Solo musicians who sing and play guitar while seated on a cajon have no hand free for its front plate. They need a cajon-playing robot: it clamps to their own instrument, strikes the plate with three arms, and comes with a control box and a four-pedal foot controller for choosing rhythms. We make it to order for single players, who set it up themselves and carry it to gigs.

Players tip the cajon while playing, so the robot must travel with it. It may not mark or drill the instrument, apart from its blows may touch the front only on the outer 12 mm, and may not rise above the seat. Tempo and strength are set by hand, and a computer can play it over USB MIDI. One red switch must stop everything and leave the plate free to ring. Mains voltage stays inside a bought, double-insulated adapter. Use is indoors, 5 to 35 °C.

The maker has a general workshop for metal, wood and plastics, with printers and electronics benches, and uses outside moulders, foundries, finishers, sheet-metal and spring makers.

| Item | Target or limit |
|---|---|
| Volume | 50 a year |
| Cost, parts and labour | €400 |
| Cajon | 280 to 320 mm wide, 485 mm high on 8 mm feet |
| Bass spot | 200 to 250 mm below the top |
| Two bright spots | within 75 mm of the top |
| Adjustment of each spot | 40 mm in height; sideways steps of 15 mm or less |
| Strokes per arm | 3 a second for good, 6 in bursts |
| Gap to plate at rest | at least 25 mm |
| Overhang, rigid parts | 60 mm each side, 110 mm in front |
| Mass without adapter | 2.5 kg |
| Supply | 24 V; 30 W mean for the strikers |
| Pedal board | at most 350 mm long; a 100 mm wide shoe presses one pedal |
| Pedal force | at most 50 N to trip; survives a 500 N stamp |

---

**Holding on to a drum that moves**

The player tips the cajon, so a stand on the floor is out: a few degrees of tilt would use up the 25 mm gap. The top is the seat. That leaves the two sides, with a rail across the front between them.

The bright spots lie near the top and the bass spot far below, so I put the rail between them, centred 148 mm under the top. Two arms point up and one points down. All three can then be the same module, the middle one inverted, which suits a €400 set better than three designs.

The rail is a 5 mm aluminium plate between two 3 mm aluminium flanges, tied by printed PETG posts with threaded inserts. In steel of the same thickness, plate and flanges would weigh about 0.8 kg more and take the set from 2.1 to 2.9 kg, over the limit. The flanges stop 4 mm before the drum plate. Their ears reach back beside the cajon, 326 mm apart, so a 320 mm instrument has 3 mm each side.

At each end, an M6 screw in a holder between the ears pushes a rubber-faced jaw. I allow 30 N for a blow. At 300 N of clamping and a friction of 0.5, two jaws hold 2 × 300 × 0.5 = 300 N, against 90 N from three blows at once. The upper two also try to tip the rail about the jaws, with 30 × (117 + 88) = 6.2 N m if they land together; friction on the pads, at a mean radius of 16 mm, resists only 300 × 0.016 = 4.8 N m. Whether the lower bumpers hold the rest is to be tested; if not, the pads must be taller, and with them the jaws and the gap between the ears. A lip on each jaw carries two small bumpers that meet the cajon's front within 9 mm of its edge, inside the permitted 12 mm. They set the rail's distance on any cajon.

Spots must move without taking the rail off. The plate's outer rows are tapped M3 every 10 mm, and each module has two slots 73 mm long between end centres. Two screws, worked from the front, free it both ways.

On its slots alone, an upright module could slide up until its resting head stood 21 mm over the seat. A lug behind each frame meets the rail's lower flange first, with the head still 1.2 mm below the seat. That holds only with the rail at its proper height, so a loose plywood gauge hooks over the seat's front edge and reaches 118 mm down to the rail's upper flange. It touches the front only within 8 mm of the top, and travels under the pedal board on two hook-and-loop dots.

**A 25 mm gap from a 6 mm stroke**

A geared servo is quick enough, but every blow would go through its teeth, and it would buzz between strokes. A solenoid pushing the pad directly would need a stroke of over 25 mm, where its pull is weak. A cheap open-frame pull solenoid with a 6 mm stroke, working through a lever, costs little and lets go by itself.

Its plunger pulls a link on a 13 mm crank, and the head sits 90 mm from the pivot. The arm swings from −16° to +8° and uses 5.4 mm of stroke. At rest the pad's nearest edge stands 33 mm off the plate. The module lies flat against the rail. Stood on end, the 85 mm module would reach 32 + 85 = 117 mm in front, over the limit; lying flat, the furthest point is a resting head at 94 mm.

The pull is 10 N at the start and 20 N at the end when cold, and 65 % of that at 80 °C. Warm, the crank gets 0.65 × 10 × 13 = 85 N mm at the start, where the return spring asks about 17. At the end it gets 169 N mm. There the spring takes about 27, and the inverted arm's weight less than 15 more. The elastic return cord's pull comes on top and is to be measured. The mean warm torque is 0.127 N m. The current needs time to build, so I estimate 73 ms for a warm stroke, still to be tested. Three strokes a second is then 3 × 73 = 219 ms on, or 22 %, and a 25 % duty coil suffices.

Each coil draws 24²/16 = 36 W, so three at a quarter duty take 27 W. Warm, each leaves about 7 W to get rid of. A nylon frame would hold that in, so a 2 mm aluminium plate lies under the frame, with a tab bent up to the solenoid's side, and leads the heat into the rail. A 100 °C cut-out in series with the winding covers a hung program or a failed transistor.

The solenoid's steel may reach 65 °C, too hot to hold. A nylon guard 1 mm in front of it keeps fingers off its face, its lead end, the plunger and the screw heads. Slots leave about half of the steel's face open to the air.

Wound springs and elastic cords bring the arms back. At the plate, an upright arm and its plunger pull forward with less than 15 N mm against the spring's 27, so the heads lift when the power goes. A rubber sleeve catches the heel, a rubber washer cushions the plunger, and the 4 mm stainless shaft runs dry in polymer bushes.

The arm rod is acetal, 6 × 8 mm. At its root bolt, 30 N on the head gives 30 × 69 / 59 = 35 MPa, a little over half of yield. Fatigue governs, with a million blows in 93 hours, and isn't shown: the blow must be measured, the stress set against acetal's fatigue limit, and the rod deepened if it is over. The head is printed PETG with few perimeters and 15 % infill, since mass out there costs time. Its face is cut at 8°, so the felt pad lands flat.

Frames, roots and guards are nylon powder prints, the first two with reamed bores. At 150 a year, a mould costing a few thousand euros would add tens of euros to each frame of the first year. Link, rod, pads, flanges, heat plates and the seat gauge are laser cut, with no tooling. Jaws and side holders are milled from bar.

**Feet**

Treads 22 mm wide stand 86 mm apart. A 100 mm shoe centred on one ends 25 mm short of the next tread, and the board is 300 mm long. The noses stand about 20 mm over the plates, so a shoe can press with its heel on the floor.

A stamp must not go through the switch. After 6° the tread's toe lands on a stop in the housing. About 5.8 × 14 mm of it lies straight under the nose, so 500 N gives 6 MPa over that outline. A rubber foot sits under every stop and at or near every hinge, and the 3 mm acrylic base is mostly squeezed, not bent. A plywood deck and four printed plates cover the top.

**Wires, assembly and service**

Control box and adapter stand on the floor, which keeps their weight off the cajon. In the printed box, one board takes USB MIDI and switches the coils, two knobs set tempo and strength, and a red latching switch cuts the supply. Three coils in one pulse draw 3 × 1.5 = 4.5 A, and the 5 V supply about 0.2 A, so I buy a 24 V, 5 A adapter. With coils at 5 °C the sum is 5.0 A, so a cold pulse must be tried, and a larger adapter bought if this one trips. The coil pairs run to in-line connectors, then taped together to one latching six-way plug. A three-core lead joins the pedal board. Wires between the box's shell and its board have service loops, so the shell lifts 70 mm for unplugging.

Each module is built on the bench: bushes, anchor pin and bumper; then heat plate and solenoid; then the root with its spring, the shaft, and last rod, head, pad, guard and cord. Modules screw to the rail from the front. The rail slides on with its jaws open, is lifted to the gauge near each end and clamped, and the guide nuts are locked last. With the cord unhooked and the guard off, a slot in the frame's wall lets the plunger's pin out, so a solenoid is changed with the arm in place. On the pedal board, all leads are plugged from above before the deck goes on.

**Check against the brief**

- Cajon width: met, jaws move 10 mm either way from 300 mm.
- Contact: met, rubber on the sides and on the outer 9 mm of the front, and the gauge on the seat and the top 8 mm of the front while the rail is set; whether rubber, felt or the gauge's plywood marks the varnish is to be tested.
- Spots: met, 232 mm for the bass, 60 and 31 mm for the others.
- Adjustment: met, about 50 mm each between the slots' end and the lug's meeting the rail; 10 mm steps sideways.
- Three strokes a second: to be tested, 22 % duty estimated. Six in bursts: to be tested; 73 ms out and 70 ms back gives about seven.
- Gap at rest: met, 33 mm.
- Overhang: met, 53 mm at the clamp screws and 94 mm in front.
- Mass: met, about 2.1 kg.
- Supply: met, 24 V and 27 W; mains voltage stays inside the bought, double-insulated adapter.
- Rhythms, USB MIDI, tempo and strength: pedals, socket and knobs are drawn; the controller's software isn't shown and must be tested with them.
- Rooms at 35 °C: to be tested before release; the coils' heat must be measured with the guards on.
- Board length and shoe: met, 300 mm and 25 mm to spare.
- Pedal force: to be tested; I expect 27 N on the nose and 44 N in mid tread. Stamp: to be tested.
- Stop switch: met, it cuts both supply rails and the springs lift the heads.
- Seat: met as drawn, with the rail set by its gauge. The highest resting head is under 2 mm below the seat, and 1.2 mm below it with the module pushed up to its lug. Play at the rod's bolts can take 0.8 mm of that, so the tolerances must be added up, and the lug made taller if they exceed it.
- Cost at 50 a year: not costed; parts and labour must be added up against €400 before release. One module used three times, bought solenoids and tool-free processes serve it.

Two more weak spots stay open. The arms run without sensors, and a stroke slows by some 20 ms as the coil warms, so stored delays drift; the controller must correct them for the coil's heat. A foot switch at the late end of its tolerance trips only 0.2 mm of lever travel before the stop. Printed parts can vary by that much, so late switches must be sorted out or their mounting made adjustable.

design.py (build123d, millimetres) builds the pieces and their assembly, and ends with product, the parts list, where each made piece names the folder of its shop programs. Its other words: bodies: what moves as one, the first standing still; joins: how the copies of a body hold; joints: a tree, each at 0 in the pose drawn; stops: copies that meet at the end of a range; loops: pins that close a linkage; followers: pushed along until they touch; springs: their two ends; cables: drawn only; order: each copy with the way it comes from, and how far; show: about six seconds of the product at work; stands: false if it is held, hung or bolted down; mounted: what a wall, door or bench holds; beside: lies by the product; yearly: how many are made in a year; spec: the ratings, loads, sizes and flows of such a product; drives: what moves each axis; tools: tool points with their payload. Part 1 of 3:

FILE: design.py
"""Clamp-on cajon-playing robot: a rail with three solenoid arms, a control box and a four-pedal foot controller."""

from math import acos, asin, atan2, cos, degrees, hypot, radians, sin, sqrt, tan

from build123d import *


# Cajon: the musician's instrument. Its front plate lies at y = 0.
CAJON_W, CAJON_D, CAJON_H, CAJON_R, CAJON_FOOT = 300, 320, 485, 12, 8
CAJON_WALL, CAJON_BATTEN, TAPA_T, SOUND_HOLE = 12, 24, 3, 110
CAJON_MID = CAJON_FOOT + CAJON_H / 2
TAPA_SCREWS = [(61 * i, CAJON_MID + side * (CAJON_H / 2 - 16)) for i in range(-2, 3) for side in (1, -1)]
TAPA_SCREWS += [(side * (CAJON_W / 2 - 6), 38 + 83 * i) for i in range(5) for side in (1, -1)]

# Holes
M3_CLEAR, INSERT_HOLE, INSERT_DEPTH, PILOT, SMALL_PILOT = 3.4, 4, 7, 2.4, 1.8
NUT_POCKET, LAMP_HOLE, HEAD_HOLE, M3_SINK = 5.8, 6.5, 6.5, 6.8

# Headed pins, each with an E-clip to DIN 6799
PIN_D, PIN_RUN, ANCHOR_D, PIN_HEAD_T, PIN_TAIL, END_PLAY = 3, 3.1, 4, 1, 1.5, 0.2
CLIP_SIZES, GROOVE_W, CLIP_PLAY = {3: (2.3, 6), 4: (3.2, 7)}, 0.65, 0.025  # by the pin's size: groove, outside

# Rail
RAIL_Y, RAIL_Z, RAIL_T = -30, 345, 3  # its face, its centre, its flanges' sheet
RAIL_L, RAIL_INSIDE, PLATE_PLAY = 324, 54, 0.2
PLATE_T = 5  # thick enough for the M3 threads of the outer rows
ROW, GRID, MID_GRID, GRID_END = 15, 10, 15, 150
FLANGE_L, FLANGE_BACK, EAR_BACK, EAR_INSIDE, EAR_R = 368, -4, 34, 163, 10
BLOCK_IN, BLOCK_OUT, BLOCK_D, SPACER_X, SPACER_W = 14, 12, 18, 45, 14
BLOCK_Y = RAIL_Y + PLATE_T + BLOCK_D / 2
FACE_SCREWS = [(-GRID_END, 0), (GRID - GRID_END, ROW), (GRID_END, 0), (GRID_END - GRID, -ROW), (SPACER_X, 0)]
TAPPED = [(x, z) for z in (ROW, -ROW) for x in range(-GRID_END, GRID_END + 1, GRID) if (x, z) not in FACE_SCREWS]

# Clamps: for cajons 280 to 320 wide
HOLDER_W, HOLDER_T, HOLDER_SCREW, HOLDER_THREAD = 30, 12, 9, 7
CLAMP_Y = EAR_BACK - HOLDER_W / 2
HOLDER_X = FLANGE_L / 2 - HOLDER_T
JAW_L, JAW_T = 52, 8
JAW_SEAT_D, JAW_SEAT, GRIP_T, GRIP_SQUEEZE = 6.5, 2, 3, 0.4
JAW_X = CAJON_W / 2 + GRIP_T - GRIP_SQUEEZE
# Each jaw's lip reaches round the front edge, so that its bumpers meet the rim of any cajon and leave the plate free.
JAW_W, LIP_L, LIP_T, RAIL_BUMPER_D, RAIL_BUMPER_Z = 40, 12, 4, 8, 16
JAW_FRONT, LIP_Y = HOLDER_W / 2 - JAW_W, EAR_BACK - JAW_W + LIP_T
STUD_Z, STUD_L, STUD_HOLE, STUD_HEAD, CLAMP_SCREW_L = 20, 45, 4.5, 9, 40
# The loose gauge reaches from the seat down to the rail's upper flange; it is drawn in its place under the pedal board.
GAUGE_AT, GAUGE_DROP = (22, 10), CAJON_FOOT + CAJON_H - RAIL_Z - RAIL_INSIDE / 2 - RAIL_T
GAUGE_DOTS, DOT_D, DOT_T = [(45, -5.5), (120, -5.5)], 16, 2.5

# Module frame: x across, y = 0 on its back, z from the solenoid's end toward the arm
FRAME_W, FRAME_L, FRAME_T, WALL_IN, WALL_T, WALL_H = 62, 85, 3, 13.5, 3.5, 24
WALL_OUT = WALL_IN + WALL_T
SLOT_X, SLOT_END, WING_T = 25, 6, 5
PIVOT_OUT, PIVOT_Z = 26, 78
HORN_Z, HORN_L, HORN_H, HORN_T, HORN_LIP = 51, 5, 31, 3, 2

# Solenoid, 37 x 26 x 20
SOL_L, SOL_W, SOL_D, SOL_T, SOL_Z, SOL_OUT = 37, 26, 20, 2, 5.2, FRAME_T + 10
SOL_SCREWS = (9, 27)  # from the rear end, both on the side toward -x
SOL_LEAD, POLE_L, COIL_D, CUT_OUT = 7.5, 13, 19, (5.4, 2.4, 13.5)
SOL_PLAY, SHOULDER_W, SHOULDER_H, SHOULDER_T = 0.15, 4.5, 6, 3  # four shoulders on the frame take the blows
PLUNGER_D, PLUNGER_IN, PLUNGER_OUT, PLUNGER_SLOT, DAMPER_Z = 10, 35, 4, 3.3, -11.5
# Newtons at 24 V and 20 C, from the stroke's start to its end, and the share that is left at 80 C
PULL, WARM_PULL = (10, 20), 0.65

HEAT_T, TAB_R, TAB_H, TAB_ZS, TAB_GAP, VENT_X = 2, 2, 19, (8, 39), 2, 9
TAB_X = -SOL_W / 2 - HEAT_T  # the tab's outer face
GUARD_T, GUARD_L, GUARD_TONGUE, GUARD_SCREWS = 1.5, 47.5, 61, [(-WALL_OUT, 44), (WALL_OUT, 5)]
SEAT_STOP, SEAT_STOP_OUT = 13.5, 3.5  # top of the lug that meets the rail with a resting head 1.2 below the seat

# Arm: origin on the pivot, z along the rod, y toward the cajon. Tilts count toward the cajon.
REST, STRIKE = -16, 8
CRANK, CRANK_R, LINK_L, LINK_W, LINK_T = PIVOT_OUT - SOL_OUT, 4, 22, 7, 3
ROOT_W, ROOT_D, ROOT_TOP, SOCKET_FLOOR, ROOT_BOLT, HUB_R, FORK_SLOT = 12, 14, 26, 8, 21, 5.5, 3.5
FORK_W, PIP_D, PIP_H, ROOT_INSERT = PLUNGER_D, 6.2, 2, 4  # the spring's coils sit on the pips
HEEL_L, HEEL_T, ANCHOR_R, BUMPER_D, BUMPER_L = 12, 6.5, 10, 7, 18
EYE, EYE_D, EYE_LUG = (-7.5, -1), 2.8, (3.5, 8)
ROD_W, ROD_D, ROD_PLAY, ROD_SIDE_PLAY = 6, 8, 0.15, 0.5
ARM_L, HEAD_H, HEAD_W, HEAD_BOLT = 90, 32, 26, 10
ROD_BOLTS = (ROOT_BOLT, ARM_L - HEAD_BOLT, ARM_L + HEAD_BOLT)
PAD_W, PAD_H, PAD_T = 24, 28, 6
PAD_OUT = (PIVOT_OUT + HEAT_T - RAIL_Y - ARM_L * sin(radians(STRIKE))) / cos(radians(STRIKE))  # the pad lands flat on the plate
SHAFT_D, SHAFT_PLAY, SHAFT_L, FLAT_L, END_FLAT, FLAT_DEPTH = 4, 0.04, 46, 6, 2, 0.5
BUSH_D, BUSH_L, BUSH_FLANGE, BUSH_FLANGE_T, BUSH_TIGHT, SHIM_T = 5.5, 4, 9.5, 0.75, 0.04, 0.8  # flanged plain bearing
GROOVE_D, GROOVE_X = CLIP_SIZES[SHAFT_D][0], WALL_OUT + BUSH_FLANGE_T + SHIM_T + END_PLAY
# The tails are longer than the heel: they are hooked behind the anchor pin first, and wind the spring as the root swings into place.
WIRE, COIL_R, COIL_PITCH, COIL_TURNS, TAIL_L, BRIDGE_X, BRIDGE_Y, BRIDGE_R, PRELOAD = 0.6, 3.6, 0.8, 4, 18, 7, 6.5, 1.5, 38
CORD_D, CORD_OUT = 2, 27

# Name, x, z of the frame's end, 1 with the arm up, row of its screws, tilt
MODULES = [("left", -75, 272, 1, -1, REST), ("middle", 5, 422, -1, 1, REST), ("right", 105, 301, 1, -1, 2)]

# Control box: origin on the floor under its centre
BOX_AT, BOX_TURN = (-169, -209, 0), -14
BOX_L, BOX_W, BOX_TOP, BOX_WALL, BOX_R, BOX_FOOT, BASE_T = 112, 72, 46, 2.4, 3, 3, 3
BOX_FLOOR = BOX_FOOT + BASE_T
BOX_POSTS, POST_D = [(x, y) for x in (-51, 51) for y in (-31, 31)], 7
BOX_FEET = [(x, y) for x in (-41, 41) for y in (-22, 22)]
LUG_L, LUG_W, LUG_HOLE = 22, 17, (9, 8)
BUTTON_X, BUTTON_YS, POWER_Y, LAMP_Y, BUTTON_HOLE = -40.5, (25, 8), -23, -7, 12
KNOBS, KNOB_D, KNOB_H, POT_BUSH, POT_TAB = [(39, -5), (39, 24)], 14, 18, 7, 7.8
LAMP_BARB = 1.5  # of the lamp's holder
LAMP_Z = BOX_TOP - BOX_WALL - LAMP_BARB - 1
JACK_X, JACK_Z = 38.5, 34
BOARD_L, BOARD_W, BOARD_T, BOARD_Z, BOARD_HOLE = 92, 66, 1.6, 11, 3.2
BOARD_TOP = BOARD_Z + BOARD_T
BOARD_HOLES = [(-28, -28), (20, -28), (-38, 28), (41, 28)]
USB_X, PEDAL_JACK_X = -12, 35
USB_Y = 0.5 - BOX_W / 2  # the mouth lies in the wall, so that a plug goes fully home
POWER_HEADER, PANEL_HEADER, LAMP_HEADER = (39, -4), (-39, -3), (-33, -18)
COIL_SOCKET, COIL_SOCKET_SIZE, COIL_PEG = (6, 34.5), (9.7, 7.4, 9.9), 4.6  # Micro-Fit 3.0, 6-way: its mouth, its size, its peg behind the mouth
COIL_MOUTH, COIL_PLUG_W, COIL_PLUG_H, COIL_PLUG_L, LATCH_H, CATCH_Y = (8.5, 5.5, 7), 11, 9, 19, 4, 3.5

# Pedal board: origin on the floor under its centre, the player at -y
PEDALS_AT, PEDALS_TURN = (-400, -325, 0), -90
DECK_L, DECK_W, DECK_T, DECK_R, PEDAL_FOOT, PEDAL_BASE_T = 300, 104, 4, 4, 8, 3
PEDAL_XS = [86 * (i - 1.5) for i in range(4)]
PEDAL_W, PEDAL_L, HOUSING_H, HOUSING_FLOOR, PEDAL_PLATE_T = 40, 98, 18, 2.4, 3
HOUSING_RIB, FRONT_POSTS, TROUGH_Y, TROUGH_W, TROUGH_FLOOR = 12, -28.5, 29.5, 4, 6  # the wires are laid into the trough from above
HOUSING_Z = PEDAL_FOOT + PEDAL_BASE_T
DECK_Z = HOUSING_Z + HOUSING_H
PLATE_TOP = HOUSING_H + DECK_T + PEDAL_PLATE_T
PEDAL_SCREWS = [(side * x, y) for side in (-1, 1) for x, y in ((14.5, -44.5), (15.5, -32.5), (15.5, 34.5), (14.5, 42.5))]
PEDAL_SCREW_HOLE, PEDAL_SCREW_HEAD, PEDAL_SCREW_L = 2.6, 3.8, 13  # ISO 7050 ST2.2, sunk flush
HOUSING_SCREWS = [(-15.5, -20), (15.5, 14)]
PEDAL_FEET = [(x, y) for x in (-139, 139) for y in (-41, 41)]
PEDAL_FEET += [(x, 20) for x in PEDAL_XS] + [(x, -41) for x in PEDAL_XS[1:3]]  # a foot under each tread's stop and hinge
HINGE_Y, HINGE_Z, TREAD_W, TREAD_L, TREAD_UNDER, KNUCKLE_R = -39.5, 13, 22, 64, 7, 4.5
# The nose stands 20 over the plate, so that a shoe trips the switch with its heel on the floor as well as held level.
TREAD_TOP, TOE_R, NOSE_R, TREAD_SWING = 34, 60.5, 6, 6
TOE_FROM, TOE_END, TOE_T, STOP_W, STOP_YS, BRACKET_H = 53.5, 65, 4, 14, (15, 24), 14
HINGE_D, HINGE_SEAT, HINGE_RUN = 4, 3.97, 4.2
TREAD_WINDOW = (TREAD_W + 1.5, TREAD_L + 2.5, HINGE_Y - KNUCKLE_R + TREAD_L / 2 + 0.5)  # wide, long, centre
# The spring asks 27 N on the nose at the trip, and 44 N in the middle of the tread.
TREAD_SPRING_Y, TREAD_SPRING_D, TREAD_SPRING_WIRE, TREAD_POCKET = 6, 9, 1, 4
TREAD_SPRING_L = HINGE_Z + TREAD_UNDER + TREAD_POCKET - HOUSING_FLOOR
# The foot switch trips with its lever's tip 10.7 +-0.8 over its holes; the tread takes the tip from 13 to 9.7.
SWITCH_Y, SWITCH_Z, SWITCH_T, SWITCH_HOLES, LEVER_PIVOT, LEVER_L, LEVER_TIP = -16, 7, 6.4, 9.5, (-7.5, 8.6), 15.8, 1.9
LEVER_REST = degrees(asin((HINGE_Z + TREAD_UNDER - SWITCH_Z - LEVER_PIVOT[1] - LEVER_TIP) / LEVER_L))
PEDAL_LAMP_Y, PEDAL_LAMP_HOLE, KEYHOLE_W, DISPLAY_Y, DISPLAY_W = 42, 6, 2.5, 36, 18
PEDAL_LAMP_Z = 15.6  # its seat on the housing; its tip stays 0.8 under the plate's top
# Two holders on the back edge, for the lead's socket and the bank button
BACK_X, BACK_Y, BACK_W, BACK_H, PEDAL_LEAD_D = 86, 50, 30, 17, 3.4
BACK_D, BACK_POST, BACK_BUSH, SOCKET_BUSH = 10, 7, 6, 5
BACK_SCREWS = [(side * (BACK_W - BACK_POST) / 2, -BACK_D / 2) for side in (-1, 1)]
CENTRE_W, CENTRE_FROM, CENTRE_TO, CENTRE_H, CENTRE_WALL, CENTRE_BOSS = 42, -16, 58, 16, 2, 4
CENTRE_HOLES = [(0, -8), (0, 46)]
HEADER_X, PEDAL_HEADER_YS, BACK_HEADER_Y, HEADER_H = 12, (7, 19), 30, 8  # upright JST PH: outer pedal, inner pedal, socket or button
CIRCUIT_W, CIRCUIT_L, CIRCUIT_Y = 36, 68, 21

ADAPTER_AT, ADAPTER_TURN, ADAPTER = (135, -648, 0), -15, (125, 52, 32)

X, Y, Z = Vector(1, 0, 0), Vector(0, 1, 0), Vector(0, 0, 1)
CUT = Mode.SUBTRACT
UP = (Align.CENTER, Align.CENTER, Align.MIN)


def block(xs, ys, zs, mode=Mode.ADD):
    """A box between two values on each axis."""
    with Locations(tuple(sum(v) / 2 for v in (xs, ys, zs))):
        Box(*(abs(v[1] - v[0]) for v in (xs, ys, zs)), mode=mode)


def boss(d, start, way, length, mode=Mode.ADD):
    """A cylinder from a point along a direction."""
    with Locations(Plane(origin=start, z_dir=way)):
        Cylinder(d / 2, length, align=UP, mode=mode)


def hole(d, start, way, length):
    boss(d, start, way, length, CUT)


def lead_in(d, mouth, way, size=0.3):
    """The chamfer at the mouth of a hole."""
    with Locations(Plane(origin=mouth, z_dir=way)):
        Cone(d / 2 + size, d / 2, size, align=UP, mode=CUT)


def both(v):
    return -v, v


def tilted(y, z, tilt):
    """A point of the arm, seen from the frame's pivot."""
    a = radians(tilt)
    return y * cos(a) + z * sin(a), z * cos(a) - y * sin(a)


ANCHOR = tilted(0, -ANCHOR_R, REST)


# ---------------------------------------------------------------- rail and clamps


def make_rail_plate():
    """The outer rows are tapped, so that a module is moved from the front alone; the face screws lie flush under it."""
    with BuildPart() as plate:
        with BuildSketch():
            RectangleRounded(RAIL_L, RAIL_INSIDE - 2 * PLATE_PLAY, 1)
            with Locations(*TAPPED):
                Circle(3 / 2, mode=CUT)  # M3
            with GridLocations(MID_GRID, 0, 2 * GRID_END // MID_GRID + 1, 1):
                Circle(M3_CLEAR / 2, mode=CUT)
        extrude(amount=PLATE_T)
        with Locations(*[(x, y, PLATE_T) for x, y in FACE_SCREWS]):
            CounterSinkHole(M3_CLEAR / 2, M3_SINK / 2, PLATE_T, 90)
    return plate.part


FLANGE_HOLES = [(x, BLOCK_Y) for x in (-GRID_END, SPACER_X, GRID_END)]
FLANGE_HOLES += [(x, CLAMP_Y + y) for x in both(HOLDER_X + HOLDER_T / 2) for y in both(HOLDER_SCREW)]


def make_rail_flange():
    with BuildPart() as flange:
        with BuildSketch() as outline:
            with Locations((0, (RAIL_Y + EAR_BACK) / 2)):
                Rectangle(FLANGE_L, EAR_BACK - RAIL_Y)
            with Locations((0, FLANGE_BACK)):
                Rectangle(2 * EAR_INSIDE, EAR_BACK - FLANGE_BACK, align=(Align.CENTER, Align.MIN), mode=CUT)
            fillet(outline.vertices().group_by(Axis.Y)[0], EAR_R)
            fillet(outline.vertices().filter_by_position(Axis.Y, FLANGE_BACK - 0.1, FLANGE_BACK + 0.1), 3)
            fillet(outline.vertices().group_by(Axis.Y)[-1], 2)
            with Locations(*FLANGE_HOLES):
                Circle(M3_CLEAR / 2, mode=CUT)
        extrude(amount=RAIL_T)
    return flange.part


def rail_post(xs, front_holes):
    """Ties the plate to both flanges, with heat-set inserts."""
    with BuildPart() as post:
        block(xs, both(BLOCK_D / 2), both(RAIL_INSIDE / 2))
        fillet(post.edges().filter_by(Axis.Z), 1)
        for end in (1, -1):
            hole(INSERT_HOLE, (0, 0, end * RAIL_INSIDE / 2), -end * Z, INSERT_DEPTH)
        for x, z in front_holes:
            hole(INSERT_HOLE, (x, -BLOCK_D / 2, z), Y, INSERT_DEPTH)
    return post.part


def make_rail_block():
    return rail_post((-BLOCK_OUT, BLOCK_IN), [(0, 0), (GRID, ROW)])


def make_rail_spacer():
    return rail_post(both(SPACER_W / 2), [(0, 0)])


def make_side_holder():
    with BuildPart() as holder:
        Box(RAIL_INSIDE, HOLDER_W, HOLDER_T, align=UP)
        hole(6, (0, 0, 0), Z, HOLDER_T)  # M6 for the clamp screw
        for x in both(STUD_Z):
            hole(STUD_HOLE, (x, 0, 0), Z, HOLDER_T)
        for end in (1, -1):
            for y in both(HOLDER_SCREW):
                hole(3, (end * RAIL_INSIDE / 2, y, HOLDER_T / 2), -end * X, HOLDER_THREAD)  # M3
                hole(2.5, (end * RAIL_INSIDE / 2, y, HOLDER_T / 2), -end * X, HOLDER_THREAD + 2)
    return holder.part


def make_clamp_jaw():
    with BuildPart() as jaw:
        block(both(JAW_L / 2), (JAW_FRONT, HOLDER_W / 2), (0, JAW_T))
        block(both(JAW_L / 2), (JAW_FRONT, JAW_FRONT + LIP_T), (-LIP_L, 0))
        hole(JAW_SEAT_D, (0, 0, JAW_T), -Z, JAW_SEAT)  # seat of the clamp screw
        for x in both(STUD_Z):
            hole(4, (x, 0, 0), Z, JAW_T)  # M4
            lead_in(4, (x, 0, 0), Z, STUD_HEAD / 2 - 2)  # head of ISO 10642
    return jaw.part


def make_gauge_dot():
    """Hook and loop, closed; its upper face at z = 0."""
    with BuildPart() as dot:
        boss(DOT_D, (0, 0, 0), -Z, DOT_T)
    return dot.part


def make_seat_gauge():
    """Lying flat; the seat's front edge at the origin. Its nose touches the front within 8 of the top."""
    with BuildPart() as gauge:
        with BuildSketch():
            Polygon((-25, -GAUGE_DROP), (-6, -GAUGE_DROP), (-6, -8), (0, -8), (0, 0), (35, 0), (35, 15), (-25, 15), align=None)
        extrude(amount=DECK_T)
    return gauge.part


def make_grip_pad():
    with BuildPart() as pad:
        with BuildSketch():
            RectangleRounded(JAW_L, HOLDER_W, 2)
        extrude(amount=GRIP_T)
    return pad.part


# ---------------------------------------------------------------- striking module


def make_module_frame():
    pivot, anchor = (-PIVOT_OUT, PIVOT_Z), (ANCHOR[0] - PIVOT_OUT, ANCHOR[1] + PIVOT_Z)
    cheek_r = FRAME_L - PIVOT_Z
    with BuildPart() as frame:
        with BuildSketch(Plane.XZ):
            with Locations((0, FRAME_L / 2)):
                RectangleRounded(FRAME_W, FRAME_L, 1.5)
                with GridLocations(2 * SLOT_X, 0, 2, 1):
                    SlotCenterToCenter(FRAME_L - 2 * SLOT_END, M3_CLEAR, rotation=90, mode=CUT)
        extrude(amount=WING_T)
        block(both(WALL_IN), (-WING_T, -FRAME_T), (0, FRAME_L), CUT)
        with BuildSketch(Plane.YZ.offset(WALL_IN), Plane.YZ.offset(-WALL_OUT)):
            with BuildLine():
                Polyline((-PIVOT_OUT, FRAME_L), (0, FRAME_L), (0, 0), (-WALL_H, 0), (-WALL_H, PIVOT_Z - 16), (-PIVOT_OUT - cheek_r, PIVOT_Z - 3), (-PIVOT_OUT - cheek_r, PIVOT_Z))
                RadiusArc((-PIVOT_OUT - cheek_r, PIVOT_Z), (-PIVOT_OUT, FRAME_L), cheek_r)
            make_face()
        extrude(amount=WALL_T)
        # Horns for the return cord
        with BuildSketch(Plane.YZ.offset(WALL_IN), Plane.YZ.offset(-WALL_IN - HORN_T)):
            Polygon((-WALL_H, HORN_Z), (-WALL_H, HORN_Z + HORN_L), (-HORN_H, HORN_Z + HORN_L - 2), (-HORN_H, HORN_Z - HORN_LIP), (-HORN_H + 1, HORN_Z - HORN_LIP), (-CORD_OUT - CORD_D / 2, HORN_Z), align=None)
        extrude(amount=HORN_T)
        hole(BUSH_D, (-WALL_OUT, *pivot), X, 2 * WALL_OUT)
        hole(ANCHOR_D, (-WALL_OUT, *anchor), X, 2 * WALL_OUT)
        for side in (1, -1):
            lead_in(BUSH_D, (side * WALL_OUT, *pivot), -side * X, 0.4)
        for x in (-WALL_OUT, WALL_IN):
            lead_in(ANCHOR_D, (x, *anchor), X, 0.5)
        # Way of the plunger's pin, so that a solenoid is changed with the arm in place
        with BuildSketch(Plane.YZ.offset(WALL_IN)):
            SlotCenterPoint((-SOL_OUT, (plunger_z(REST) + plunger_z(STRIKE)) / 2), (-SOL_OUT, plunger_z(REST)), PIN_D + 3)
        extrude(amount=WALL_T, mode=CUT)
        # Room for the heat plate's tab and its bend, and a vent behind the coil
        x, y = TAB_X - 0.2, -TAB_H - 0.5
        with BuildSketch(Plane.XY.offset(TAB_ZS[0] - 0.5)):
            Polygon((x - TAB_R, 0), (x, -TAB_R), (x, y), (VENT_X, y), (VENT_X, 0), align=None)
        extrude(amount=TAB_ZS[1] - TAB_ZS[0] + 1, mode=CUT)
        # Lug that reaches back through the heat plate's vent and stops an upright module under the rail
        block((3, VENT_X + 1), (-FRAME_T, 0), (7, SEAT_STOP))
        block((3, VENT_X - 0.5), (-FRAME_T, HEAT_T + SEAT_STOP_OUT), (7, SEAT_STOP))
        for x, z in GUARD_SCREWS:
            block([x + s for s in both(WALL_T)], (-WALL_H, -FRAME_T), [z + s for s in both(WALL_T)])
            hole(PILOT, (x, -WALL_H, z), Y, 7.5)
        for z in SOL_SCREWS:
            hole(HEAD_HOLE, (-WALL_OUT, -SOL_OUT, SOL_Z + z), X, WALL_T)
        for side in (1, -1):
            for z, way in ((SOL_Z - SOL_PLAY, -1), (SOL_Z + SOL_L + SOL_PLAY, 1)):
                with BuildSketch(Plane.YZ.offset(side * (WALL_IN - SHOULDER_W / 2))):
                    top, back = -FRAME_T - SHOULDER_H, z + way * SHOULDER_T
                    Polygon(*[(-FRAME_T, z), (-FRAME_T, back), (top, back), (top, z + way), (top + 1, z)][::way], align=None)
                extrude(amount=SHOULDER_W / 2, both=True)
    return frame.part


def make_solenoid_guard():
    """Keeps fingers off the hot steel; placed as the frame is. Its tongue lies between the horns, under the cord."""
    front, side, inside = (-WALL_H - GUARD_T, -WALL_H), -WALL_OUT - 0.2, WALL_IN - 0.5
    with BuildPart() as guard:
        block((side - GUARD_T, WALL_OUT), front, (0, GUARD_L))
        block(both(inside), front, (0, GUARD_TONGUE))
        block((side - GUARD_T, side), (front[0], -8), (9, 38))  # over the heads of the solenoid's screws
        block(both(inside), (front[0], -8), (0, GUARD_T))  # across the solenoid's lead end
        for x in (-8, 0, 8):  # ways for the air and the leads
            block((x - 2.5, x + 2.5), (-WALL_H, -8), (0, GUARD_T), CUT)
        for i in range(6):  # vents
            block(both(11), front, (4.2 + 7 * i, 8.2 + 7 * i), CUT)
        for x, z in GUARD_SCREWS:
            block([x + s for s in both(WALL_T)], front, [z + s for s in both(WALL_T)])
            hole(BOARD_HOLE, (x, -WALL_H, z), -Y, GUARD_T)
    return guard.part


def heat_blank(tab_end):
    """The heat plate's outline, with the flat part of its tab reaching to that x; y runs along the frame."""
    root, middle, width = TAB_X - TAB_R, sum(TAB_ZS) / 2, TAB_ZS[1] - TAB_ZS[0]
    with BuildSketch(mode=Mode.PRIVATE) as blank:
        with Locations((0, FRAME_L / 2)):
            RectangleRounded(FRAME_W, FRAME_L, 1.5)
            with GridLocations(2 * SLOT_X, 0, 2, 1):
                SlotCenterToCenter(FRAME_L - 2 * SLOT_END, M3_CLEAR, rotation=90, mode=CUT)
        with Locations((root - TAB_GAP, middle)):
            RectangleRounded(VENT_X - root + TAB_GAP, width + 2 * TAB_GAP, 0.8, align=(Align.MIN, Align.CENTER), mode=CUT)
            Rectangle(tab_end - root + TAB_GAP, width, align=(Align.MIN, Align.CENTER))
        fillet(blank.vertices().filter_by(lambda c: abs(c.X - root + TAB_GAP) < 0.01 and abs(abs(c.Y - middle) - width / 2) < 0.01), 0.8)
    return blank.sketch


def make_heat_plate():
    """Its side toward the rail at z = 0."""
    root, top = TAB_X - TAB_R, HEAT_T + TAB_H
    with BuildPart() as plate:
        extrude(heat_blank(root), amount=HEAT_T)
        with BuildSketch(Plane.XZ.offset(-TAB_ZS[1])):
            with Locations((root, HEAT_T + TAB_R)):
                Circle(TAB_R + HEAT_T)
                Circle(TAB_R, mode=CUT)
                Rectangle(TAB_H, TAB_H, align=(Align.MIN, Align.MAX), mode=Mode.INTERSECT)
            with Locations((TAB_X, HEAT_T + TAB_R)):
                Rectangle(HEAT_T, TAB_H - TAB_R, align=Align.MIN)
        extrude(amount=TAB_ZS[1] - TAB_ZS[0])
        fillet(plate.edges().filter_by(Axis.X).filter_by_position(Axis.Z, top - 0.1, top + 0.1), TAB_R)
        for y in SOL_SCREWS:
            hole(M3_CLEAR, (TAB_X, SOL_Z + y, HEAT_T + SOL_OUT), X, HEAT_T)
    return plate.part


def rod_socket(zs, bolts):
    """Each nut lies in a pocket through the near wall, and clamps the rod straight against the far one."""
    block((-ROD_W / 2, ROD_W / 2 + ROD_SIDE_PLAY), both(ROD_D / 2 + ROD_PLAY), zs, CUT)
    for z in bolts:
        hole(M3_CLEAR, (0, 0, z), -X, ROOT_W / 2)


def nut_pockets(bolts):
    with BuildSketch(Plane.YZ, mode=Mode.PRIVATE) as pockets:
        with Locations(*[(0, z) for z in bolts]):
            RegularPolygon(NUT_POCKET / 2, 6, major_radius=False)
    return pockets.sketch


def make_arm_root():
    front, fork = -ROOT_D / 2, CRANK - CRANK_R - 1
    with BuildPart() as root:
        with BuildSketch(Plane.YZ) as side:
            Rectangle(ROOT_D, ROOT_TOP, align=(Align.CENTER, Align.MIN))
            Circle(HUB_R)
            with Locations((-BUMPER_D / 2, 0)):  # heel, which comes back on the bumper
                Rectangle(HEEL_T, HEEL_L, align=(Align.MAX, Align.MAX))
            chamfer(side.vertices().group_by(Axis.Y)[0].sort_by(Axis.X)[-1], 1)
            with Locations((CRANK / 2, 0)):
                SlotCenterToCenter(CRANK, 2 * CRANK_R)
            with Locations((front, EYE[1])):
                RectangleRounded(2 * EYE_LUG[0], EYE_LUG[1], 2)
        extrude(amount=ROOT_W / 2, both=True)
        for xs in ((-ROOT_W / 2, -FORK_W / 2), both(FORK_SLOT / 2), (FORK_W / 2, ROOT_W / 2)):
            block(xs, (fork, CRANK + CRANK_R), both(CRANK_R), CUT)
        chamfer(root.edges().filter_by(GeomType.CIRCLE).filter_by(lambda e: abs(abs(e.center().X) - FORK_SLOT / 2) < 0.01), 0.4)
        boss(PIP_D, (-ROOT_W / 2 - PIP_H, 0, 0), X, ROOT_W + 2 * PIP_H)
        chamfer(root.edges().filter_by(lambda e: abs(e.center().X) > ROOT_W / 2 + PIP_H - 0.01), 0.3)
        rod_socket((SOCKET_FLOOR, ROOT_TOP), [ROOT_BOLT])
        extrude(nut_pockets([ROOT_BOLT]), amount=ROOT_W / 2, mode=CUT)
        chamfer(root.faces().sort_by(Axis.Z)[-1].inner_wires()[0].edges(), 0.5)
        for d, y, z in ((SHAFT_D, 0, 0), (PIN_D, CRANK, 0), (EYE_D, *EYE)):
            hole(d, (-ROOT_W, y, z), X, 2 * ROOT_W)
        lead_in(SHAFT_D, (ROOT_W / 2 + PIP_H, 0, 0), -X)
        for x in (FORK_W / 2, -FORK_SLOT / 2):
            lead_in(PIN_D, (x, CRANK, 0), -X)
        hole(M3_CLEAR, (0, 0, 0), Z, SOCKET_FLOOR)  # set screw
        hole(INSERT_HOLE, (0, 0, SOCKET_FLOOR), -Z, ROOT_INSERT + 1)
        hole(EYE_D + 0.4, (0, EYE[0] + 0.6, EYE[1]), -Y, 4)  # a window for threading the cord
    return root.part


def make_arm_rod():
    """Lying flat; x counts from the pivot."""
    with BuildPart() as rod:
        with BuildSketch():
            with Locations((SOCKET_FLOOR, 0)):
                RectangleRounded(ARM_L + HEAD_H / 2 - SOCKET_FLOOR, ROD_D, 1, align=(Align.MIN, Align.CENTER))
            with Locations(*[(x, 0) for x in ROD_BOLTS]):
                Circle(M3_CLEAR / 2, mode=CUT)
        extrude(amount=ROD_W)
    return rod.part


def make_head():
    seat, wedge = PAD_OUT - PAD_T / cos(radians(STRIKE)), HEAD_H / 2 * tan(radians(STRIKE))
    with BuildPart() as head:
        with BuildSketch(Plane.YZ):
            Polygon((ROOT_D / 2, -HEAD_H / 2), (seat + wedge, -HEAD_H / 2), (seat - wedge, HEAD_H / 2), (ROOT_D / 2, HEAD_H / 2), align=None)
        extrude(amount=HEAD_W / 2, both=True)
        fillet(head.edges().filter_by(Axis.Z), 2)
        Box(ROOT_W, ROOT_D, HEAD_H)
        fillet(head.edges().filter_by(Axis.Z).group_by(Axis.Y)[0], 1)
        rod_socket(both(HEAD_H / 2), both(HEAD_BOLT))
        extrude(nut_pockets(both(HEAD_BOLT)), amount=ROOT_W / 2, mode=CUT)
        chamfer(head.faces().sort_by(Axis.Z)[0].inner_wires()[0].edges(), 0.5)
    return head.part


def make_striking_pad():
    with BuildPart() as pad:
        with BuildSketch():
            RectangleRounded(PAD_W, PAD_H, 3)
        extrude(amount=PAD_T)
    return pad.part


def make_link():
    with BuildPart() as link:
        with BuildSketch():
            SlotCenterToCenter(LINK_L, LINK_W)
            with GridLocations(LINK_L, 0, 2, 1):
                Circle(PIN_RUN / 2, mode=CUT)
        extrude(amount=LINK_T)
        for x in both(LINK_L / 2):
            lead_in(PIN_RUN, (x, 0, LINK_T), -Z)
    return link.part


def make_pivot_shaft():
    r = (SHAFT_D - SHAFT_PLAY) / 2
    with BuildPart() as shaft:
        Cylinder(r, SHAFT_L)
        chamfer(shaft.edges().filter_by(GeomType.CIRCLE), 0.3)
        with BuildSketch(Plane.XZ):
            with Locations(*[(GROOVE_D / 2, z) for z in both(GROOVE_X + GROOVE_W / 2)]):
                Rectangle(1, GROOVE_W, align=(Align.MIN, Align.CENTER))
        revolve(axis=Axis.Z, mode=CUT)
        block(both(r), (r - FLAT_DEPTH, r), both(FLAT_L / 2), CUT)  # flat for the set screw
        for end in (1, -1):  # flats to hold it by, in line with that one
            block(both(r), (r - FLAT_DEPTH, r), (end * (SHAFT_L / 2 - END_FLAT), end * SHAFT_L / 2), CUT)
    return shaft.part


def make_pivot_bush():
    with BuildPart() as bush:
        boss(BUSH_FLANGE, (0, 0, 0), -Z, BUSH_FLANGE_T)
        boss(BUSH_D + BUSH_TIGHT, (0, 0, 0), Z, BUSH_L - BUSH_FLANGE_T)
        chamfer(bush.edges().sort_by(Axis.Z)[-1], 0.3)
        hole(SHAFT_D, (0, 0, -BUSH_FLANGE_T), Z, BUSH_L)
        lead_in(SHAFT_D, (0, 0, -BUSH_FLANGE_T), Z)
    return bush.part


def make_rest_bumper():
    with BuildPart() as bumper:
        Cylinder(BUMPER_D / 2, BUMPER_L)
        Cylinder(ANCHOR_D / 2, BUMPER_L, mode=CUT)
    return bumper.part


def spring_layout(tilt):
    """The double torsion spring about the pivot: where on the coil tail and leg leave it (degrees from y toward z), how far along each they bear, and the angle wound."""
    by, bz = tilted(BRIDGE_Y, -CRANK_R - WIRE / 2, tilt)
    leg_at = degrees(atan2(bz, by) + acos(COIL_R / hypot(by, bz)))
    reach = COIL_R + (ANCHOR_D + WIRE) / 2
    tail_at = degrees(atan2(ANCHOR[1], ANCHOR[0]) - acos(reach / ANCHOR_R))
    return tail_at, leg_at, sqrt(ANCHOR_R**2 - reach**2), sqrt(by**2 + bz**2 - COIL_R**2), 360 * (COIL_TURNS - 1) + (tail_at - leg_at) % 360


def spring_point(x, angle, along):
    a = radians(angle)
    return Vector(x, COIL_R * cos(a) + along * sin(a), COIL_R * sin(a) - along * cos(a))


def make_return_spring(tilt=REST):
    """One coil each side of the root, the bridge under the crank, the tails behind the anchor pin."""
    # The wound coils are drawn as rings
    tail_at, leg_at, _, leg, wound = spring_layout(tilt)
    outer = BRIDGE_X + COIL_PITCH * wound / 360
    with BuildPart() as spring:
        with BuildLine() as bridge:
            FilletPolyline(*[spring_point(x, leg_at, along) for x, along in ((-BRIDGE_X, 0), (-BRIDGE_X, leg), (BRIDGE_X, leg), (BRIDGE_X, 0))], radius=BRIDGE_R)
        with BuildSketch(bridge.wire() ^ 0):
            Circle(WIRE / 2)
        sweep(path=bridge.wire())
        for side in (1, -1):
            boss(WIRE, spring_point(side * outer, tail_at, 0), spring_point(0, tail_at, -1) - spring_point(0, tail_at, 0), TAIL_L)
            boss(2 * COIL_R + WIRE + 0.04, (side * (BRIDGE_X - WIRE / 2 - 0.02), 0, 0), side * X, outer - BRIDGE_X + WIRE + 0.04)
            hole(2 * COIL_R - WIRE - 0.04, (0, 0, 0), side * X, WALL_IN)
    return spring.part


def make_return_cord(tilt=REST):
    """Elastic cord, tied through the root's eye and round both horns; origin on the pivot."""
    # Its knot is left out
    ey, ez = tilted(EYE[0], EYE[1] - (EYE_D - CORD_D) / 2, tilt)
    hx, hy, hz = WALL_IN + HORN_T + CORD_D / 2, PIVOT_OUT - CORD_OUT, HORN_Z - PIVOT_Z - CORD_D / 2
    half = [(ROOT_W / 2 + CORD_D / 2 + 0.3, ey, ez), (hx + 0.2, hy, hz + HORN_L + 1), (hx + 0.2, hy, hz)]
    with BuildPart() as cord:
        corners = [Vector(p) for p in half + [(-x, y, z) for x, y, z in half[::-1]]]
        edges = []
        for a, b, c in zip(corners[-1:] + corners, corners, corners[1:] + corners[:1]):
            u, v = (b - a).normalized(), (c - b).normalized()
            back = 0.8 * CORD_D * tan(radians(u.get_angle(v)) / 2)
            edges.append(Edge.make_tangent_arc(b - u * back, u, b + v * back))
        edges += [Edge.make_line(a @ 1, b @ 0) for a, b in zip(edges, edges[1:] + edges[:1])]
        loop = Wire(edges)
        with BuildSketch(loop ^ 0):
            Circle(CORD_D / 2)
        sweep(path=loop)
    return cord.part


def make_solenoid_frame():
    with BuildPart() as frame:
        Box(SOL_W, SOL_D, SOL_L, align=UP)
        fillet(frame.edges().filter_by(Axis.Y), 1)
        block(both(SOL_W / 2 - SOL_T), both(SOL_D / 2), (SOL_T, SOL_L - SOL_T), CUT)
        boss(PLUNGER_D, (0, 0, 0), Z, POLE_L)  # fixed pole
        hole(PLUNGER_D + 0.2, (0, 0, SOL_L), -Z, SOL_T)
        hole(3, (0, -SOL_LEAD, 0), Z, SOL_T)  # the leads leave here
        for z in SOL_SCREWS:
            hole(3, (-SOL_W / 2, 0, z), X, SOL_T)  # M3
    return frame.part


def make_solenoid_coil():
    with BuildPart() as coil:
        with BuildSketch(Plane.XY.offset(SOL_T)):  # the winding in its tape
            RectangleRounded(SOL_W - 2 * SOL_T - 1, COIL_D, 6.5)
        extrude(amount=SOL_L - 2 * SOL_T)
        for z in (SOL_T, SOL_L - SOL_T - 1.5):  # cheeks of the bobbin
            block(both(SOL_W / 2 - SOL_T), both(SOL_D / 2 - 0.2), (z, z + 1.5))
        hole(PLUNGER_D + 0.2, (0, 0, 0), Z, SOL_L)
    return coil.part


def make_cut_out():
    """Bimetal thermal switch, in series with the winding; its face on the coil at y = 0."""
    with BuildPart() as switch:
        Box(*CUT_OUT, align=(Align.CENTER, Align.MIN, Align.CENTER))
        fillet(switch.edges().filter_by(Axis.Z), 0.5)
    return switch.part


def make_solenoid_plunger():
    with BuildPart() as plunger:
        boss(PLUNGER_D, (0, 0, -PLUNGER_IN), Z, PLUNGER_IN + PLUNGER_OUT)
        chamfer(plunger.edges().filter_by(GeomType.CIRCLE), 0.5)
        boss(14, (0, 0, DAMPER_Z + 2), Z, 1)  # stop ring
        block(both(PLUNGER_SLOT / 2), both(PLUNGER_D), (-5, PLUNGER_OUT), CUT)
        hole(PIN_D, (-PLUNGER_D / 2, 0, 0), X, PLUNGER_D)
    return plunger.part


# ---------------------------------------------------------------- control box

USB_W, USB_H, AUDIO_Z = 12, 11, 2.5


def make_box_shell():
    front, under = -BOX_W / 2, BOX_TOP - BOX_WALL
    with BuildPart() as shell:
        with BuildSketch(Plane.XY.offset(BOX_FLOOR)):
            RectangleRounded(BOX_L, BOX_W, BOX_R)
        extrude(amount=BOX_TOP - BOX_FLOOR)
        chamfer(shell.edges().group_by(Axis.Z)[-1], 0.5)
        block(both(BOX_L / 2 - BOX_WALL), both(BOX_W / 2 - BOX_WALL), (BOX_FLOOR, under), CUT)
        for x, y in BOX_POSTS:
            with Locations((x, y, BOX_FLOOR)):
                Box(POST_D, POST_D, under - BOX_FLOOR, align=UP)
            hole(PILOT, (x, y, BOX_FLOOR), Z, 11)
        for y in (*BUTTON_YS, POWER_Y):
            with Locations((BUTTON_X, y, under)):
                Box(BUTTON_HOLE, BUTTON_HOLE, BOX_WALL, align=UP, mode=CUT)
        hole(LAMP_HOLE, (BUTTON_X, LAMP_Y, under), Z, BOX_WALL)
        for x, y in KNOBS:
            hole(POT_BUSH + 0.3, (x, y, under), Z, BOX_WALL)
            hole(3, (x - POT_TAB, y, under), Z, 1.6)  # for the tab against turning
        hole(8.3, (JACK_X, front, JACK_Z), Y, BOX_WALL)  # 5.5 x 2.1 panel jack
        hole(9.6, (PEDAL_JACK_X, front, BOARD_TOP + AUDIO_Z), Y, BOX_WALL)  # 3.5 mm plug
        block((USB_X - USB_W / 2 - 0.5, USB_X + USB_W / 2 + 0.5), (front, front + BOX_WALL), (BOX_FLOOR, BOARD_TOP + USB_H + 0.5), CUT)  # USB type B
        block([COIL_SOCKET[0] + x for x in both(COIL_PLUG_W / 2 + 0.7)], (-front, -front - BOX_WALL), (BOX_FLOOR, BOARD_TOP + COIL_PLUG_H + LATCH_H), CUT)  # Micro-Fit 3.0 plug and its latch
    return shell.part


def make_box_base():
    with BuildPart() as base:
        with BuildSketch(Plane.XY.offset(BOX_FOOT)):
            RectangleRounded(BOX_L, BOX_W, BOX_R)
            with Locations((-BOX_L / 2, 0)):
                RectangleRounded(2 * LUG_L, LUG_W, 1.5)
            with Locations((-BOX_L / 2 - LUG_L + 4 + LUG_HOLE[0] / 2, 0)):
                RectangleRounded(*LUG_HOLE, 1.5, mode=CUT)
            with Locations(*BOX_POSTS):
                Circle(M3_CLEAR / 2, mode=CUT)
        extrude(amount=BASE_T)
        inside = (BOX_L / 2 - BOX_WALL - 0.3, BOX_W / 2 - BOX_WALL - 0.3)
        for side in (1, -1):  # lips that locate the shell
            block((side * inside[0], side * (inside[0] - 2)), both(20), (BOX_FLOOR, BOX_FLOOR + 2))
            block(both(15), (side * inside[1], side * (inside[1] - 2)), (BOX_FLOOR, BOX_FLOOR + 2))
        block((USB_X - USB_W / 2 - 0.3, USB_X + USB_W / 2 + 0.3), (-BOX_W / 2, -inside[1]), (BOX_FLOOR, BOARD_Z))  # closes the shell's notch under the USB socket
        block([COIL_SOCKET[0] + x for x in both(COIL_PLUG_W / 2 + 0.5)], (inside[1], BOX_W / 2), (BOX_FLOOR, BOARD_Z))  # and under the coils' socket
        for x, y in BOARD_HOLES:
            boss(7, (x, y, BOX_FLOOR), Z, BOARD_Z - BOX_FLOOR)
            hole(PILOT, (x, y, BOARD_Z), -Z, 7)
    return base.part


def bare_board(length, width, centre, holes, leg_holes=()):
    with BuildPart() as board:
        with BuildSketch():
            with Locations(centre):
                Rectangle(length, width)
            with Locations(*holes):
                Circle(BOARD_HOLE / 2, mode=CUT)
            for d, x, y in leg_holes:
                with Locations((x, y)):
                    Circle(d / 2, mode=CUT)
        extrude(amount=BOARD_T)
    return board.part


def make_control_board():
    legs = [(2.3, USB_X + x, USB_Y + 10.35) for x in both(6.02)] + [(1.7, POWER_HEADER[0] + x, POWER_HEADER[1]) for x in both(1.98)]  # USB type B, JST VH
    legs += [(1.7, PEDAL_JACK_X, y - BOARD_W / 2) for y in (6, 13)]  # pegs of the 3.5 mm socket
    legs.append((3, COIL_SOCKET[0], COIL_SOCKET[1] - COIL_PEG))  # peg of the coils' socket
    return bare_board(BOARD_L, BOARD_W, (0, 0), BOARD_HOLES, legs)


def make_button_body():
    """Snap-in square push switch; the panel's face at z = 0."""
    with BuildPart() as body:
        block(both(7), both(7), (0, 2))
        chamfer(body.edges().group_by(Axis.Z)[-1], 0.6)
        block(both(BUTTON_HOLE / 2 - 0.1), both(BUTTON_HOLE / 2 - 0.1), (-13, 0))
        with BuildSketch(Plane.XZ):
            for side in (1, -1):  # barbs
                Polygon(*[(side * x, z) for x, z in ((5.8, -BOX_WALL), (5.8, -7), (6.4, -BOX_WALL))][::side], align=None)
        extrude(amount=2, both=True)
        block(both(4.6), both(4.6), (-3, 2), CUT)
        for y in both(2.5):
            block(both(1.4), (y - 0.25, y + 0.25), (-17, -13))
    return body.part


def make_button_cap():
    with BuildPart() as cap:
        block(both(4.5), both(4.5), (-1, 5))
        fillet(cap.edges().group_by(Axis.Z)[-1], 0.8)
    return cap.part


def make_pot_body():
    """16 mm potentiometer; its shoulder at z = 0, bush M7 x 0.75."""
    with BuildPart() as pot:
        boss(17, (0, 0, 0), -Z, 9)
        boss(POT_BUSH, (0, 0, 0), Z, 6)
        block((-POT_TAB - 0.5, -POT_TAB + 0.5), both(1.1), (0, 1.3))
        block((-14, 0), both(7), (-3, -1.5))  # terminals
        hole(6.05, (0, 0, 6), -Z, 10)
    return pot.part


def make_pot_shaft():
    with BuildPart() as shaft:
        boss(6, (0, 0, -4), Z, 19)
        block((1.5, 3), both(3), (8, 15), CUT)
    return shaft.part


def make_knob():
    with BuildPart() as knob:
        Cone(KNOB_D / 2, KNOB_D / 2 - 0.5, KNOB_H, align=UP)
        fillet(knob.edges().sort_by(Axis.Z)[-1], 1)
        with PolarLocations(KNOB_D / 2 + 0.2, 12):  # flutes
            with Locations((0, 0, 3)):
                Cylinder(1, KNOB_H, align=UP, mode=CUT)
        hole(1.6, (0, KNOB_D / 4, KNOB_H), -Z, 0.5)  # pointer
        hole(12.2, (0, 0, 0), Z, 2)
        hole(POT_BUSH + 1, (0, 0, 0), Z, 4.5)
        with BuildSketch():  # for a 6 mm D shaft
            Circle(3)
            with Locations((1.5, 0)):
                Rectangle(3, 6, align=(Align.MIN, Align.CENTER), mode=CUT)
        extrude(amount=11, mode=CUT)
    return knob.part


def make_socket(width, height, depth):
    """A board header with its plug, from y = 0 back."""
    with BuildPart() as socket:
        block(both(width / 2), (0, depth), (0, height))
    return socket.part


def make_coil_socket():
    """Its mouth lies at y = 0 and faces -y."""
    width, height, depth = COIL_SOCKET_SIZE
    with BuildPart() as socket:
        block(both(width / 2), (0, depth), (0, height))
        block(both(COIL_MOUTH[0] / 2), (0, COIL_MOUTH[2]), [height / 2 + z for z in both(COIL_MOUTH[1] / 2)], CUT)
        with BuildSketch(Plane.YZ):  # ramp for the plug's latch
            Polygon((0.5, height), (CATCH_Y, height), (CATCH_Y, height + 1.2), align=None)
        extrude(amount=1.5, both=True)
    return socket.part


def make_usb_socket():
    with BuildPart() as socket:
        block(both(USB_W / 2), (0, 16.5), (0, USB_H))
        with BuildSketch(Plane.XZ):
            Polygon((-4.2, 1.6), (4.2, 1.6), (4.2, 7.8), (2.8, 9.4), (-2.8, 9.4), (-4.2, 7.8), align=None)
            with Locations((0, 5.4)):
                Rectangle(5.6, 3.2, mode=CUT)
        extrude(amount=-9, mode=CUT)
    return socket.part


def make_pedal_socket():
    with BuildPart() as socket:
        block(both(3), (2.5, 17), (0, 2 * AUDIO_Z))
        boss(2 * AUDIO_Z - 0.1, (0, 0, AUDIO_Z), Y, 2.5)
        hole(3.5, (0, 0, AUDIO_Z), Y, 13.5)
    return socket.part


def make_round_plug(pin_d, pin_l, grip_d, grip_l):
    """Its shoulder at z = 0, the pin below, grip and boot above."""
    with BuildPart() as plug:
        boss(grip_d, (0, 0, 0), Z, grip_l)
        fillet(plug.edges().filter_by(GeomType.CIRCLE), 0.8)
        with Locations((0, 0, grip_l)):
            Cone(3.5, 2.6, 9, align=UP)
        boss(pin_d, (0, 0, 0), -Z, pin_l)
    return plug.part


def make_coil_plug():
    """Its shoulder at y = 0, its centre line at z = 0; the hood grips the wires."""
    with BuildPart() as plug:
        block(both(COIL_PLUG_W / 2), (-COIL_PLUG_L, 0), both(COIL_PLUG_H / 2))
        chamfer(plug.edges().group_by(Axis.Y)[0], 1)
        block(both(COIL_MOUTH[0] / 2), (0, COIL_MOUTH[2]), both(COIL_MOUTH[1] / 2))
        top, hook = COIL_PLUG_H / 2, CATCH_Y + 0.05
        with BuildSketch(Plane.YZ):  # thumb latch
            Polygon((hook, top + 1), (hook, top - 0.3), (hook + 2, top + 1), (hook + 2, top + 2), (-10, top + LATCH_H - 0.5), (-10, top + 2), (-4, top + 1), (-4, top), (-2, top), (-2, top + 1), align=None)
        extrude(amount=2, both=True)
    return plug.part


def make_power_jack():
    with BuildPart() as jack:
        boss(10, (0, 0, 0), Z, 2)
        boss(8, (0, 0, 0), -Z, 8)  # M8 x 1
        boss(6.5, (0, 0, -8), -Z, 5)
        hole(5.5, (0, 0, 2), -Z, 9.5)
    return jack.part


def make_lamp():
    with BuildPart() as lamp:
        boss(5, (0, 0, 1), Z, 7.6)
        fillet(lamp.edges().sort_by(Axis.Z)[-1], 2.4)
        boss(5.8, (0, 0, 0), Z, 1)
        block(both(1.5), both(0.25), (-4, 0))
    return lamp.part


def make_lamp_holder():
    """The panel's face at z = 0."""
    with BuildPart() as holder:
        Cone(4.5, 3.8, 1.5, align=UP)
        boss(LAMP_HOLE - 0.1, (0, 0, 0), -Z, BOX_WALL)
        with Locations((0, 0, -BOX_WALL - LAMP_BARB)):  # barbs, which the lamp keeps spread
            Cone(LAMP_HOLE / 2 - 0.3, LAMP_HOLE / 2 + 0.35, LAMP_BARB, align=UP)
            with PolarLocations(0, 2, angular_range=180):
                Box(2 * LAMP_HOLE, 1, BOX_WALL + LAMP_BARB, align=UP, mode=CUT)
        hole(5, (0, 0, 1.5), -Z, 1.5 + BOX_WALL + LAMP_BARB)
    return holder.part


def make_adapter():
    with BuildPart() as adapter:
        Box(*ADAPTER, align=UP)
        fillet(adapter.edges(), 4)
        boss(8, (-ADAPTER[0] / 2, 0, ADAPTER[2] / 2), -X, 14)
        block((ADAPTER[0] / 2 - 14, ADAPTER[0] / 2), both(12), (8, 24), CUT)  # mains inlet
    return adapter.part


def make_inline_connector():
    with BuildPart() as connector:
        Box(6, 5, 17)
        chamfer(connector.edges(), 0.6)
        block(both(1.5), (-3.5, -2.5), (-2, 5))  # latch
    return connector.part


def make_cable_clip():
    """Self-adhesive mount with its tie drawn tight; the lead runs along x."""
    with BuildPart() as clip:
        block(both(6), both(6), (0, 1))
        block(both(3), both(2.5), (1, 5.5))
        hole(2 * LEAD_D + 0.1, (-3, 0, CLIP_H), X, 6)
    return clip.part


# ---------------------------------------------------------------- pedal board


def make_pedal_deck():
    with BuildPart() as deck:
        with BuildSketch():
            RectangleRounded(DECK_L, DECK_W, DECK_R)
            with Locations(*[(x, 0) for x in PEDAL_XS]):
                with Locations((0, TREAD_WINDOW[2])):
                    RectangleRounded(*TREAD_WINDOW[:2], 0.5, mode=CUT)
                with Locations(*PEDAL_SCREWS):
                    Circle(BOARD_HOLE / 2, mode=CUT)
                with Locations((0, PEDAL_LAMP_Y)):
                    Circle(PEDAL_LAMP_HOLE / 2, mode=CUT)
            with Locations((0, DISPLAY_Y)):
                RectangleRounded(DISPLAY_W, DISPLAY_W, 1, mode=CUT)
        extrude(amount=DECK_T)
    return deck.part


def make_pedal_base():
    with BuildPart() as base:
        with BuildSketch():
            RectangleRounded(DECK_L, DECK_W, DECK_R)
            with Locations(*[(px + x, y) for px in PEDAL_XS for x, y in HOUSING_SCREWS], *CENTRE_HOLES, *[(bx + x, BACK_Y + y) for bx in both(BACK_X) for x, y in BACK_SCREWS]):
                Circle(M3_CLEAR / 2, mode=CUT)
        extrude(amount=PEDAL_BASE_T)
    return base.part


def make_pedal_plate():
    with BuildPart() as plate:
        with BuildSketch():
            RectangleRounded(PEDAL_W, PEDAL_L, 4)
            with Locations((0, TREAD_WINDOW[2])):
                RectangleRounded(*TREAD_WINDOW[:2], 0.5, mode=CUT)
            with Locations((0, PEDAL_LAMP_Y)):  # the lamp's keyhole
                Circle(PEDAL_LAMP_HOLE / 2, mode=CUT)
                Rectangle(KEYHOLE_W, PEDAL_L / 2 - PEDAL_LAMP_Y, align=(Align.CENTER, Align.MIN), mode=CUT)
        extrude(amount=PEDAL_PLATE_T)
        with Locations(*[(x, y, PEDAL_PLATE_T) for x, y in PEDAL_SCREWS]):
            CounterSinkHole(PEDAL_SCREW_HOLE / 2, PEDAL_SCREW_HEAD / 2, PEDAL_PLATE_T, 90)
    return plate.part

def make_pedal_housing():
    inside, trough = TREAD_W / 2 + 0.4, [TROUGH_Y + y for y in both(TROUGH_W / 2)]
    with BuildPart() as housing:
        with BuildSketch():
            RectangleRounded(PEDAL_W, PEDAL_L, 3)
        extrude(amount=HOUSING_H)
        block(both(inside), both(PEDAL_L / 2 - 2), (HOUSING_FLOOR, HOUSING_H), CUT)
        block(both(PEDAL_W / 2), (FRONT_POSTS, trough[1]), (HOUSING_RIB, HOUSING_H), CUT)
        block(both(PEDAL_W / 2), trough, (TROUGH_FLOOR, HOUSING_H), CUT)
        block((-inside, STOP_W / 2), (trough[0] - 1.4, trough[0]), (0, HOUSING_H - 2))  # keeps the wires from under the toe
        # The stop lies flat under the toe at full swing, and takes the foot's load
        swing, under = radians(TREAD_SWING), HOUSING_H - HINGE_Z - TOE_T
        with BuildSketch(Plane.YZ):
            Polygon(*[(y, 0) for y in STOP_YS], *[(y, HINGE_Z + under / cos(swing) - (y - HINGE_Y) * tan(swing)) for y in STOP_YS[::-1]], align=None)
        extrude(amount=STOP_W / 2, both=True)
        boss(TREAD_SPRING_D - 2.4, (0, TREAD_SPRING_Y, 0), Z, HOUSING_FLOOR + 4)
        # The switch's bracket, room for its tags and wires, and a way for the driver
        block((-inside, -SWITCH_T / 2), [SWITCH_Y + y for y in both(9)], (0, BRACKET_H))
        block((-SWITCH_T / 2, 8), [SWITCH_Y + y for y in both(10.5)], (0, HOUSING_FLOOR), CUT)
        for y in both(SWITCH_HOLES / 2):
            hole(SMALL_PILOT, (-SWITCH_T / 2, SWITCH_Y + y, SWITCH_Z), -X, 8)
            hole(5.2, (inside, SWITCH_Y + y, SWITCH_Z), X, PEDAL_W / 2 - inside)
        # The lamp's flange sits on a post, slotted for its wires
        block(both(5), (PEDAL_LAMP_Y - 5, PEDAL_L / 2), (0, HOUSING_H))
        hole(PEDAL_LAMP_HOLE, (0, PEDAL_LAMP_Y, PEDAL_LAMP_Z), Z, HOUSING_H - PEDAL_LAMP_Z)
        block(both(1.8), (PEDAL_LAMP_Y - 5, PEDAL_LAMP_Y + 1), (HOUSING_FLOOR, HOUSING_H), CUT)
        for x, y in PEDAL_SCREWS:
            hole(SMALL_PILOT, (x, y, HOUSING_H), -Z, 8)
        for x, y in HOUSING_SCREWS:
            hole(PILOT, (x, y, 0), Z, 7.5)
        hole(HINGE_SEAT, (-PEDAL_W / 2, HINGE_Y, HINGE_Z), X, PEDAL_W)
        for x in (PEDAL_W / 2, -inside):
            lead_in(HINGE_SEAT, (x, HINGE_Y, HINGE_Z), -X, 0.5)
    return housing.part


def make_pedal_tread():
    """Origin on the hinge; the toe's face is an arc about it, and keeps its gap in the window."""
    toe = HOUSING_H - HINGE_Z
    nose, hook = [(sqrt(TOE_R**2 - z**2), z) for z in (TREAD_TOP, toe)]
    with BuildPart() as tread:
        with BuildSketch(Plane.YZ) as side:
            with BuildLine():
                Polyline(nose, (-KNUCKLE_R, PLATE_TOP - HINGE_Z), (-KNUCKLE_R, 0), (KNUCKLE_R, 0), (KNUCKLE_R + 4, TREAD_UNDER), (TOE_FROM, TREAD_UNDER), (TOE_FROM, toe - TOE_T), (TOE_END, toe - TOE_T), (TOE_END, toe), hook)
                RadiusArc(nose, hook, TOE_R)
            make_face()
            fillet(side.vertices().sort_by(Axis.Y)[-1], NOSE_R)
            Circle(KNUCKLE_R)
            Circle(HINGE_RUN / 2, mode=CUT)
        extrude(amount=TREAD_W / 2, both=True)
        lead_in(HINGE_RUN, (TREAD_W / 2, 0, 0), -X, 0.5)
        hole(TREAD_SPRING_D + 1, (0, TREAD_SPRING_Y - HINGE_Y, TREAD_UNDER), Z, TREAD_POCKET)
    return tread.part


def make_tread_spring():
    return make_ring(TREAD_SPRING_D, TREAD_SPRING_D - 2 * TREAD_SPRING_WIRE, TREAD_SPRING_L)  # a coil spring, drawn as its sleeve


def make_switch_body():
    """Subminiature microswitch; origin between its two holes."""
    with BuildPart() as body:
        block(both(SWITCH_T / 2), both(9.9), (-2.9, 7.3))
        for y in both(SWITCH_HOLES / 2):
            hole(2.35, (-SWITCH_T / 2, y, 0), X, SWITCH_T)
        for y in (-8, 0, 8):
            block(both(1), (y - 0.25, y + 0.25), (-6, -2.9))
        for side in (1, -1):  # lugs of the lever
            block((side * 1.9, side * SWITCH_T / 2), (LEVER_PIVOT[0] - 1.3, LEVER_PIVOT[0] + 1.3), (7.3, LEVER_PIVOT[1] + 1))
        hole(1.1, (-SWITCH_T / 2, *LEVER_PIVOT), X, SWITCH_T)
    return body.part


def make_switch_lever():
    """Origin on its pivot."""
    with BuildPart() as lever:
        with BuildSketch(Plane.YZ):
            with Locations((LEVER_L, 0)):
                Circle(LEVER_TIP)
                Rectangle(2 * LEVER_TIP, LEVER_TIP, align=(Align.CENTER, Align.MAX), mode=CUT)
            Rectangle(LEVER_L, 0.3, align=(Align.MIN, Align.CENTER))
        extrude(amount=1.8, both=True)
        boss(1, (-SWITCH_T / 2, 0, 0), X, SWITCH_T)
    return lever.part
